**Background**

Hobby beaders string loose seed beads by the thousand, and picking them up singly is slow. A bead spinner does it faster. Beads lie in a small bowl that the user turns by hand, and the moving beads run onto a curved needle held among them. We want one for craft wholesalers, sold with a needle and a spare.

**Goals**

- Hold a working charge of 80 g of glass beads (about 50 cm³) in no more than 60% of the bowl's volume.
- Reach 150 rpm within 1 s from one twist of finger and thumb, and keep the beads in up to 200 rpm.
- Give finger and thumb at least 25 mm of clear grip, covered or not.
- String sizes 11/0 (hole about 0.8 mm), 8/0 (1.0 mm) and 6/0 (1.3 mm) on 0.2 mm thread.
- Keep leftover beads under a cover, and let them pour back into a bead tube with a 13 mm mouth.
- Empty and clean without tools.

**Constraints**

- 20,000 a year.
- Factory cost about 5 euros with both needles. No more than 5,000 euros for dedicated tooling.
- Closed, and without its needles, no more than 105 mm in any direction. No more than 200 g without beads.
- Stands freely on a table; nothing is fastened to it.
- Withstands 100 N pressed straight down on the bowl, and 50 N sideways at the top of the grip with the foot held.
- Used in dry, heated homes at 30 to 70% humidity, and must turn freely all year.

# The design

**What the brief asks of the mechanism**

A twist of finger and thumb gives little torque. I assume 1 N of tangential force in all. On a 3 mm radius that is 3 N mm, so friction and inertia decide the layout. The heavy loads come from mishandling: 100 N down and 50 N sideways.

**1. Hang the bowl from a point above it**

The obvious layout is a spindle under the bowl, turning in a bush in the base with a thrust washer. In use the pivot carries about 1.4 N: 61 g of bowl and spindle plus 80 g of beads. A washer at 3.5 mm radius with friction 0.2 drags 0.2 × 1.4 × 3.5 = 1 N mm, a third of the twist. Two ball bearings would cure that, but they add bought parts and bored seats to a 5 euro product.

Instead, a fixed pin rises from the base inside a hollow spindle, and a ball in the spindle's closed top rests on the pin. Contact is on the axis, so friction has almost no lever. The grip needs the height anyway. The contact lies about 50 mm above the bowl's centre of mass, so the bowl hangs level and the bore only steadies it. The bowl lifts off for emptying.

**2. A trough that keeps moving beads in**

- **Lip.** At 200 rpm (20.9 rad/s) a liquid would climb 20.9² × (0.0395² − 0.013²) / (2 × 9.81) = 31 mm from boss to wall. The trough is only 25.5 mm deep. The wall is therefore hollowed to 79 mm across under a 70.5 mm mouth, which leaves a lip 4.25 mm wide all round.
- **Boss.** Beads near the axis hardly move, so a central boss, 26 mm across at the floor before its cove, keeps them out.
- **Volume.** About 111 cm³ inside the wall less 9 cm³ of boss gives 102 cm³. The charge fills 49%.
- **Width.** The bowl is 91 mm across. At the 105 mm limit and the same height its inertia would grow by (105/91)⁴ = 1.8, and with the beads lying further out too, the twist would take the whole second allowed.

**3. Wood, because of the tooling limit**

An undercut bowl can be moulded, but the collapsing core alone would strain 5,000 euros. Beech needs only cutters and jaws. Base, bowl and lid are cut from planed plank with the grain lying flat, then sanded and varnished.

- **Bowl.** A router cuts the blank and roughs the trough. Rim, trough, boss and hole are turned in one chucking so that they run true, and the underside in a second. This asks for round inside corners (12 mm at the wall, 7 mm at the boss) and a modest undercut.
- **Base and lid.** Each is drilled, cut out and eased on the router.

**4. A pin that takes the thumb**

The side load acts 68 mm above the base's top face: 50 × 68 = 3,400 N mm. A 4 mm pin has a section modulus of 6.28 mm³, so it sees 541 MPa. Stainless 420, hardened, stands well over 1,000 MPa.

The ball also needs a hard pin. Under 1.4 N a 5 mm ball presses on the flat at about 800 MPa (Hertz, both steel), which would mark soft stainless.

The pin is glued 16.5 mm deep. At the hole's mouth the wood sees about 6 × 50 × 76 / (4 × 16.5²) + 50 / (4 × 16.5) = 22 MPa, against roughly 50 MPa that beech bears around a dowel. At 8 mm deep it would see about 85 MPa.

The pin is straightened, cut and chamfered from drawn rod, hardened, then ground on the shank and on the face under the ball.

**5. One tube as grip, bearing and hanger**

The spindle is 6 × 0.9 mm drawn tube in stainless 304, soft enough to form. At 150 rpm its surface moves at only 47 mm/s, an easy finger speed. The 4.2 mm bore needs no cutting and leaves 0.2 mm of play on the pin.

- **Top.** A seat is drilled for the ball, and the tube's end is rolled 35° past the ball's equator.
- **Foot.** It is flared at 45° to 8 mm and sits in a countersink under the bowl. This sets the bowl's height without a jig and carries it if the glue fails. It bears on 21 mm²: 100 / 21 = 4.8 MPa, against about 7 MPa for beech across the grain. Its 6.7 mm mouth also finds the pin.

**6. Gaps that survive the seasons**

The bowl runs 2 mm above the base, and the flare 1.36 mm above it. Between 30 and 70% humidity beech moves up to about 2.8% across the grain. Over the 16.5 mm between the pin's foot and the base's top that is 0.5 mm, so neither gap closes.

**7. A loose lid with a pouring notch**

The lid is a 77 × 8 mm disc with a 6.8 mm hole, centred by the spindle. A notch 10 mm wide reaches 11.75 mm inside the mouth, so it pours a stream narrower than the 13 mm tube. There is no catch, which saves parts.

**8. Bought parts**

- One 5 mm hardened stainless ball.
- Two curved beading needles, 0.7 × 111 mm. The hook stands about 14 mm off the shank and passes between the boss and the lip, which are about 27 mm apart. The eye end is 0.3 mm thick and no wider than the wire, so with thread on both sides it measures 0.3 + 2 × 0.2 = 0.7 mm, no more than the wire. At 0.4 mm thick it would measure 0.8 mm and fill the hole of an 11/0 bead.

**Order of assembly**

1. Sand and varnish the wood, keeping the glue holes bare.
2. Glue the pin into the base, down to the floor of its hole.
3. Drop the ball into the spindle, roll the rim over it and flare the foot.
4. Glue the spindle's lower length and slide the bowl over the ball end, down onto the flare. No glue reaches the bore.
5. Oil the pin's tip, lower the bowl onto it and check gap and wobble.
6. Add the lid and the needles.

**Check against the brief**

| Target | Verdict |
|---|---|
| Charge in 60% of volume | Met: 49% |
| 150 rpm within 1 s | To be tested. Inertia is about 0.053 × 0.034² + 0.080 × 0.028² = 0.000124 kg m²; × 15.7 / 0.003 = 0.65 s |
| Beads stay in at 200 rpm | To be tested |
| 25 mm grip | Met: 27.5 mm of straight tube above the lid, 38 mm without it |
| Bead sizes | 8/0 and 6/0 met. 11/0 to be tested: wire and threaded eye each measure 0.7 mm, which leaves 0.8 − 0.7 = 0.1 mm in a full hole, but beads with holes under 0.7 mm don't pass. The thin eye end leaves little steel around the eye, so before release the needles must string 11/0 beads without breaking there |
| Cover and pouring | Cover missed at the notch, which needs a shutter; pouring to be tested |
| Empties and cleans without tools | Met: the bowl lifts off, and a cloth reaches the trough through the roughly 27 mm between boss and lip |
| Stands freely | Met at rest; about 1 N sideways on the grip tips it |
| 105 mm, 200 g | Met: 91 mm across, 92 mm high, about 160 g (144 g of beech, 16 g of steel) |
| 100 N down | To be tested. The bowl's seat holds at 4.8 MPa. The floor under the pin alone would see 100 / 7.1 = 14 MPa, so the glue must carry the pin, at 100 / (π × 4 × 16.5) = 0.5 MPa. Pressed at one side of the rim, the pin sees up to 100 × 37 / 6.28 = 590 MPa. Ball on pin reaches about 3.3 GPa and may leave a small dent, and the rolled rim carries the full load |
| 50 N sideways | Met by calculation: pin 541 MPa, wood 22 MPa |
| Turns freely all year | Met with gauged tubes: about 0.9 mm remains under the flare |
| 5 euros, 5,000 euros tooling | Not costed; quotes for 20,000 a year must settle both before release. Plain turned and routed wood, stock tube and rod, one ball and no catch serve it |

**Trade-offs and open points**

- The ball would escape after moving 1.43 mm, and the flare lands on the base after 1.36 mm. The pieces scatter by more than that 0.07 mm, so a hard fall may loosen the ball. Before release the rim must be rolled further round it, so that its edge stands higher by more than that scatter and the base's 0.5 mm of shrinkage together.
- A drawn bore can vary by 0.2 mm, as much as the whole play on the pin. Tubes need gauging.
- Thinner needles would pass more 11/0 beads, but 0.5 mm wire has only a quarter of the stiffness.
- The set is light. With beads and no lid it weighs 2.1 N, so about 2.1 × 37 / 75 = 1 N sideways on the grip tips it. The user must twirl, not push. Whether that will do is a question for the buyer, not yet answered; if it won't, the base must grow wider or heavier.
- The notch stays open and the lid is loose, so beads spill if the set is knocked over. The open notch falls short of the cover asked for: the lid needs a shutter, unless the buyer, still to be asked, agrees to do without.

design.py (build123d, millimetres) builds the pieces and their assembly, and ends with product, the parts list, where each made piece names the folder of its shop programs. Its other words: bodies: what moves as one, the first standing still; joins: how the copies of a body hold; joints: a tree, each at 0 in the pose drawn; lifts_off: kept on by its weight, or free to be pulled out; loose: taken away before the rest moves; order: each copy with the way it comes from, and how far; show: about six seconds of the product at work; set: formed after fitting; beside: lies by the product; carries: the load of its use; yearly: how many are made in a year; spec: the ratings, loads, sizes and flows of such a product.

FILE: design.py
"""Hand-spun bead spinner: a beech bowl that hangs by a ball on a fixed pin, with a lid and two needles."""

from math import radians, sin, sqrt, tan

from build123d import *


EDGE = 0.3  # eased edges of the wood
GAP = 2  # the bowl runs this far above the base

BASE_D, BASE_H = 74.5, 21.5
PIN_SEAT_D, PIN_SEAT_DEPTH = 4.1, 16.5  # glued, flat-bottomed
PIN_D, PIN_L, PIN_CHAMFER = 4, 82, 0.5  # hardened and ground

BOWL_D, BOWL_H, BELLY_Z = 91, 30.5, 15.5
FOOT_D, RIM_D, MOUTH_D = 74.5, 75, 70.5
RIM_R = 4  # the belly rolls over into the rim
TROUGH_D, FLOOR = 79, 5  # the trough is wider than the mouth, so the lip keeps the beads in
WALL_R, LIP_R = 12, 3  # hollow of the wall, and its blend into the lip
BOSS_D, BOSS_H, BOSS_TAPER = 26, 28, 10  # across at the floor
DOME_R, COVE_R = 6, 7  # at the top and the foot of the boss
SPINDLE_SEAT_D = 6.1  # glued

SPINDLE_D = 6
SPINDLE_BORE = 4.2  # tube 6 x 0.9 as drawn; the bowl hangs plumb, so the bore only steadies it
FLARE_D, FLARE_ANGLE = 8, 45  # the bowl sits on the tube's flared foot, which also finds the pin
BALL_D = 5  # only its crown stands out
ROLL_ANGLE, ROLL_EDGE_R = 35, 0.45  # the tube's end is rolled this far past the ball's equator, and rounded

LID_D, LID_T, LID_HOLE = 77, 8, 6.8
NOTCH_W, NOTCH_DEPTH, NOTCH_ANGLE = 10, 15, -32

WIRE_D, NEEDLE_L = 0.7, 111
HOOK_R, HOOK_ANGLE, HOOK_TIP, POINT_TAPER = 7, 100, 6, 2.5
FLAT_L, FLAT_T, FLAT_RUNOUT = 3.5, 0.3, 1  # no more than the wire even with thread, so 11/0 beads (hole 0.8) pass
EYE_W, EYE_L, EYE_AT = 0.3, 1.5, 1.5  # takes beading thread
NEEDLE_PLACES = [(53.7, -59.3, 172.7), (57.3, -82.4, 174.2)]  # x and y of the eye end, heading of the shank

PIN_Z = BASE_H - PIN_SEAT_DEPTH
BOWL_Z = BASE_H + GAP
LID_Z = BOWL_Z + BOWL_H
BALL_Z = PIN_Z + PIN_L + BALL_D / 2
SPINDLE_L = BALL_Z - BOWL_Z  # from the bowl's underside to the ball's centre
SPINDLE_WALL = (SPINDLE_D - SPINDLE_BORE) / 2
BALL_SEAT_Z = SPINDLE_L - sqrt(BALL_D**2 - SPINDLE_BORE**2) / 2
WALL_CENTRE = (TROUGH_D / 2 - WALL_R, FLOOR + WALL_R)
SHANK_L = NEEDLE_L - HOOK_R - WIRE_D / 2


def nearest(sketch, point):
    return sketch.vertices().sort_by_distance(point)[0]


def make_base():
    with BuildPart() as base:
        with BuildSketch():
            Circle(BASE_D / 2)
        extrude(amount=BASE_H)
        chamfer(base.edges().filter_by(GeomType.CIRCLE), EDGE)
        with Locations((0, 0, BASE_H)):
            Hole(PIN_SEAT_D / 2, PIN_SEAT_DEPTH)
    return base.part


def bowl_section():
    """Half of the bowl's section: x is the radius, y the height."""
    boss_foot = (BOSS_D / 2, FLOOR)
    boss_top = (BOSS_D / 2 - (BOSS_H - FLOOR) * tan(radians(BOSS_TAPER)), BOSS_H)
    wall_foot = (WALL_CENTRE[0], FLOOR)
    lip = (MOUTH_D / 2, WALL_CENTRE[1] + sqrt(WALL_R**2 - (MOUTH_D / 2 - WALL_CENTRE[0]) ** 2))
    foot, rim, mouth = (FOOT_D / 2, 0), (RIM_D / 2, BOWL_H), (MOUTH_D / 2, BOWL_H)
    with BuildSketch() as section:
        with BuildLine():
            Polyline(foot, (0, 0), (0, BOSS_H), boss_top, boss_foot, wall_foot)
            TangentArc(wall_foot, lip, tangent=(1, 0))
            Polyline(lip, mouth, rim)
            ThreePointArc(rim, (BOWL_D / 2, BELLY_Z), foot)
        make_face()
        fillet(nearest(section, boss_top), DOME_R)
        fillet(nearest(section, boss_foot), COVE_R)
        fillet(nearest(section, lip), LIP_R)
        fillet(nearest(section, rim), RIM_R)
        chamfer(nearest(section, mouth), EDGE)
    return section.sketch


def make_bowl():
    section = bowl_section()
    with BuildPart() as bowl:
        with BuildSketch(Plane.XZ):
            add(section)
        revolve(axis=Axis.Z)
        with Locations(-Plane.XY):
            CounterSinkHole(SPINDLE_SEAT_D / 2, FLARE_D / 2, counter_sink_angle=2 * FLARE_ANGLE)
    return bowl.part


def make_lid():
    with BuildPart() as lid:
        with BuildSketch():
            Circle(LID_D / 2)
            with Locations((LID_D / 2, 0)):
                SlotOverall(2 * NOTCH_DEPTH, NOTCH_W, mode=Mode.SUBTRACT)
        extrude(amount=LID_T)
        chamfer(lid.edges().filter_by(Plane.XY), EDGE)
        Hole(LID_HOLE / 2)
    return lid.part


def make_pin():
    with BuildPart() as pin:
        with BuildSketch():
            Circle(PIN_D / 2)
        extrude(amount=PIN_L)
        chamfer(pin.edges().filter_by(GeomType.CIRCLE), PIN_CHAMFER)
    return pin.part


def make_spindle():
    """The bowl's weight goes in at the flared foot, and out through the rim that is rolled over the ball."""
    centre = (0, SPINDLE_L)
    flare_l = (FLARE_D - SPINDLE_D) / 2 / sin(radians(FLARE_ANGLE))
    with BuildPart() as spindle:
        with BuildSketch(Plane.XZ) as section:
            with BuildLine():
                outside = CenterArc(centre, SPINDLE_D / 2, 0, ROLL_ANGLE)
                inside = CenterArc(centre, BALL_D / 2, 0, ROLL_ANGLE)
                Line(outside @ 1, inside @ 1)
                flare = PolarLine((FLARE_D / 2, 0), flare_l, 90 + FLARE_ANGLE)
                end = PolarLine(flare @ 0, SPINDLE_WALL, 180 + FLARE_ANGLE)
                throat = (SPINDLE_BORE / 2, (flare @ 1).Y - SPINDLE_WALL * tan(radians(FLARE_ANGLE / 2)))
                Polyline(inside @ 0, (BALL_D / 2, BALL_SEAT_Z), (SPINDLE_BORE / 2, BALL_SEAT_Z), throat, end @ 1)
                Line(flare @ 1, outside @ 0)
            make_face()
            fillet(section.vertices().sort_by(Axis.Y)[-1], ROLL_EDGE_R)
            fillet(nearest(section, throat), SPINDLE_WALL)
        revolve(axis=Axis.Z)
    return spindle.part


def make_ball():
    with BuildPart() as ball:
        Sphere(BALL_D / 2)
    return ball.part


def make_needle():
    """The eye end is at the origin, the shank runs along x, and the hook turns toward y."""
    with BuildPart() as needle:
        with BuildLine() as path:
            shank = Line((0, 0), (SHANK_L, 0))
            hook = JernArc(shank @ 1, shank % 1, HOOK_R, HOOK_ANGLE)
        with BuildSketch(Plane.YZ):
            Circle(WIRE_D / 2)
        sweep(path=path.line)
        extrude(needle.faces().filter_by(GeomType.PLANE).sort_by_distance(hook @ 1)[0], HOOK_TIP, taper=POINT_TAPER)
        with BuildSketch(Plane.XZ):
            Polygon((0, FLAT_T / 2), (FLAT_L, FLAT_T / 2), (FLAT_L + FLAT_RUNOUT, WIRE_D / 2),
                    (FLAT_L + FLAT_RUNOUT, WIRE_D), (0, WIRE_D), align=None)
            mirror(about=Plane.XZ)
        extrude(amount=WIRE_D, both=True, mode=Mode.SUBTRACT)
        with BuildSketch():
            with Locations((EYE_AT, 0)):
                SlotOverall(EYE_L, EYE_W)
        extrude(amount=WIRE_D, both=True, mode=Mode.SUBTRACT)
    return needle.part


if __name__ == "__main__":
    needle = make_needle()
    assembly = Compound(children=[
        Location((0, 0, 0)) * make_base(),  # Base-1
        Location((0, 0, PIN_Z)) * make_pin(),  # Pin-1
        Location((0, 0, BOWL_Z)) * make_bowl(),  # Bowl-1
        Location((0, 0, BOWL_Z)) * make_spindle(),  # Spindle-1
        Location((0, 0, BALL_Z)) * make_ball(),  # Ball-1
        Location((0, 0, LID_Z), (0, 0, NOTCH_ANGLE)) * make_lid(),  # Lid-1
        *[Location((x, y, WIRE_D / 2), (0, 0, heading)) * needle for x, y, heading in NEEDLE_PLACES],  # Needle
    ])

UP = [0, 0, 1]
LID_LIFT = 60  # well clear of the spindle

product = {
    "name": "Bead spinner",
    "yearly": 20000,
    "pieces": {
        "Base": {"folder": "base", "material": "beech", "finish": "beech"},
        "Bowl": {"folder": "bowl", "material": "beech", "finish": "beech"},
        "Lid": {"folder": "lid", "material": "beech", "finish": "beech"},
        "Pin": {"folder": "pin", "material": "stainless steel 420", "finish": "stainless steel"},
        "Spindle": {"folder": "spindle", "material": "stainless steel 304", "finish": "polished stainless steel", "set": True},
        "Ball": {"bought": f"BALL {BALL_D}", "material": "stainless steel 420", "finish": "polished steel"},  # hardened
        "Needle": {"bought": f"curved beading needle {WIRE_D} x {NEEDLE_L}, hardened, tempered and nickel-plated",
                   "material": "spring steel", "finish": "nickel"},
    },
    "bodies": {"base": ["Base-1", "Pin-1"], "bowl": ["Bowl-1", "Spindle-1", "Ball-1"], "lid": ["Lid-1"]},
    "joins": [
        ["Pin-1", "Base-1", "glue"],
        ["Spindle-1", "Bowl-1", "glue"],  # the flare sets the bowl's height and bears it; the glue turns it
        ["Spindle-1", "Ball-1", "stake"],  # the tube's end is rolled over the ball, not peened
    ],
    "joints": [
        {"name": "spin", "type": "hinge", "on": "base", "moves": "bowl", "at": [0, 0, PIN_Z + PIN_L], "axis": UP,
         "lifts_off": True},
        {"name": "lid", "type": "turn-slide", "on": "bowl", "moves": "lid", "at": [0, 0, LID_Z], "axis": UP,
         "range": [0, LID_LIFT], "loose": True},
    ],
    "beside": ["Needle-1", "Needle-2"],
    "order": [
        {"put": ["Base-1"]},
        {"put": ["Pin-1"], "from": UP, "travel": PIN_SEAT_DEPTH + 5},
        {"group": "bowl", "steps": [
            {"put": ["Spindle-1"]},
            {"put": ["Ball-1"], "from": UP, "travel": 2 * BALL_D},
            {"put": ["Bowl-1"], "from": UP, "travel": SPINDLE_L + BALL_D},  # shut end first: no glue gets in the bore
        ]},
        {"put": ["@bowl"], "from": UP, "travel": SPINDLE_L},
        {"put": ["Lid-1"], "from": UP, "travel": LID_LIFT},
        {"put": ["Needle-1", "Needle-2"], "from": UP, "travel": 10},
    ],
    "show": [
        {"move": {"spin": 360}, "seconds": 1.5},
        {"move": {"lid.slide": LID_LIFT}, "seconds": 1},
        {"move": {"spin": 1800}, "seconds": 2.5, "steady": True},
        {"move": {"lid.slide": 0}, "seconds": 1},
    ],
    "carries": [{"on": ["Bowl-1"], "newtons": 0.8}],  # half full of glass beads
    "spec": {"size": [None, None, 92], "grams": 170, "loads": [
        {"on": "Bowl-1", "newtons": 100, "way": [0, 0, -1]},  # a hand leans on the bowl
        {"on": "Spindle-1", "newtons": 50, "way": [1, 0, 0], "at": [0, 0, BALL_Z]},  # a thumb, with the base held
    ]},
}
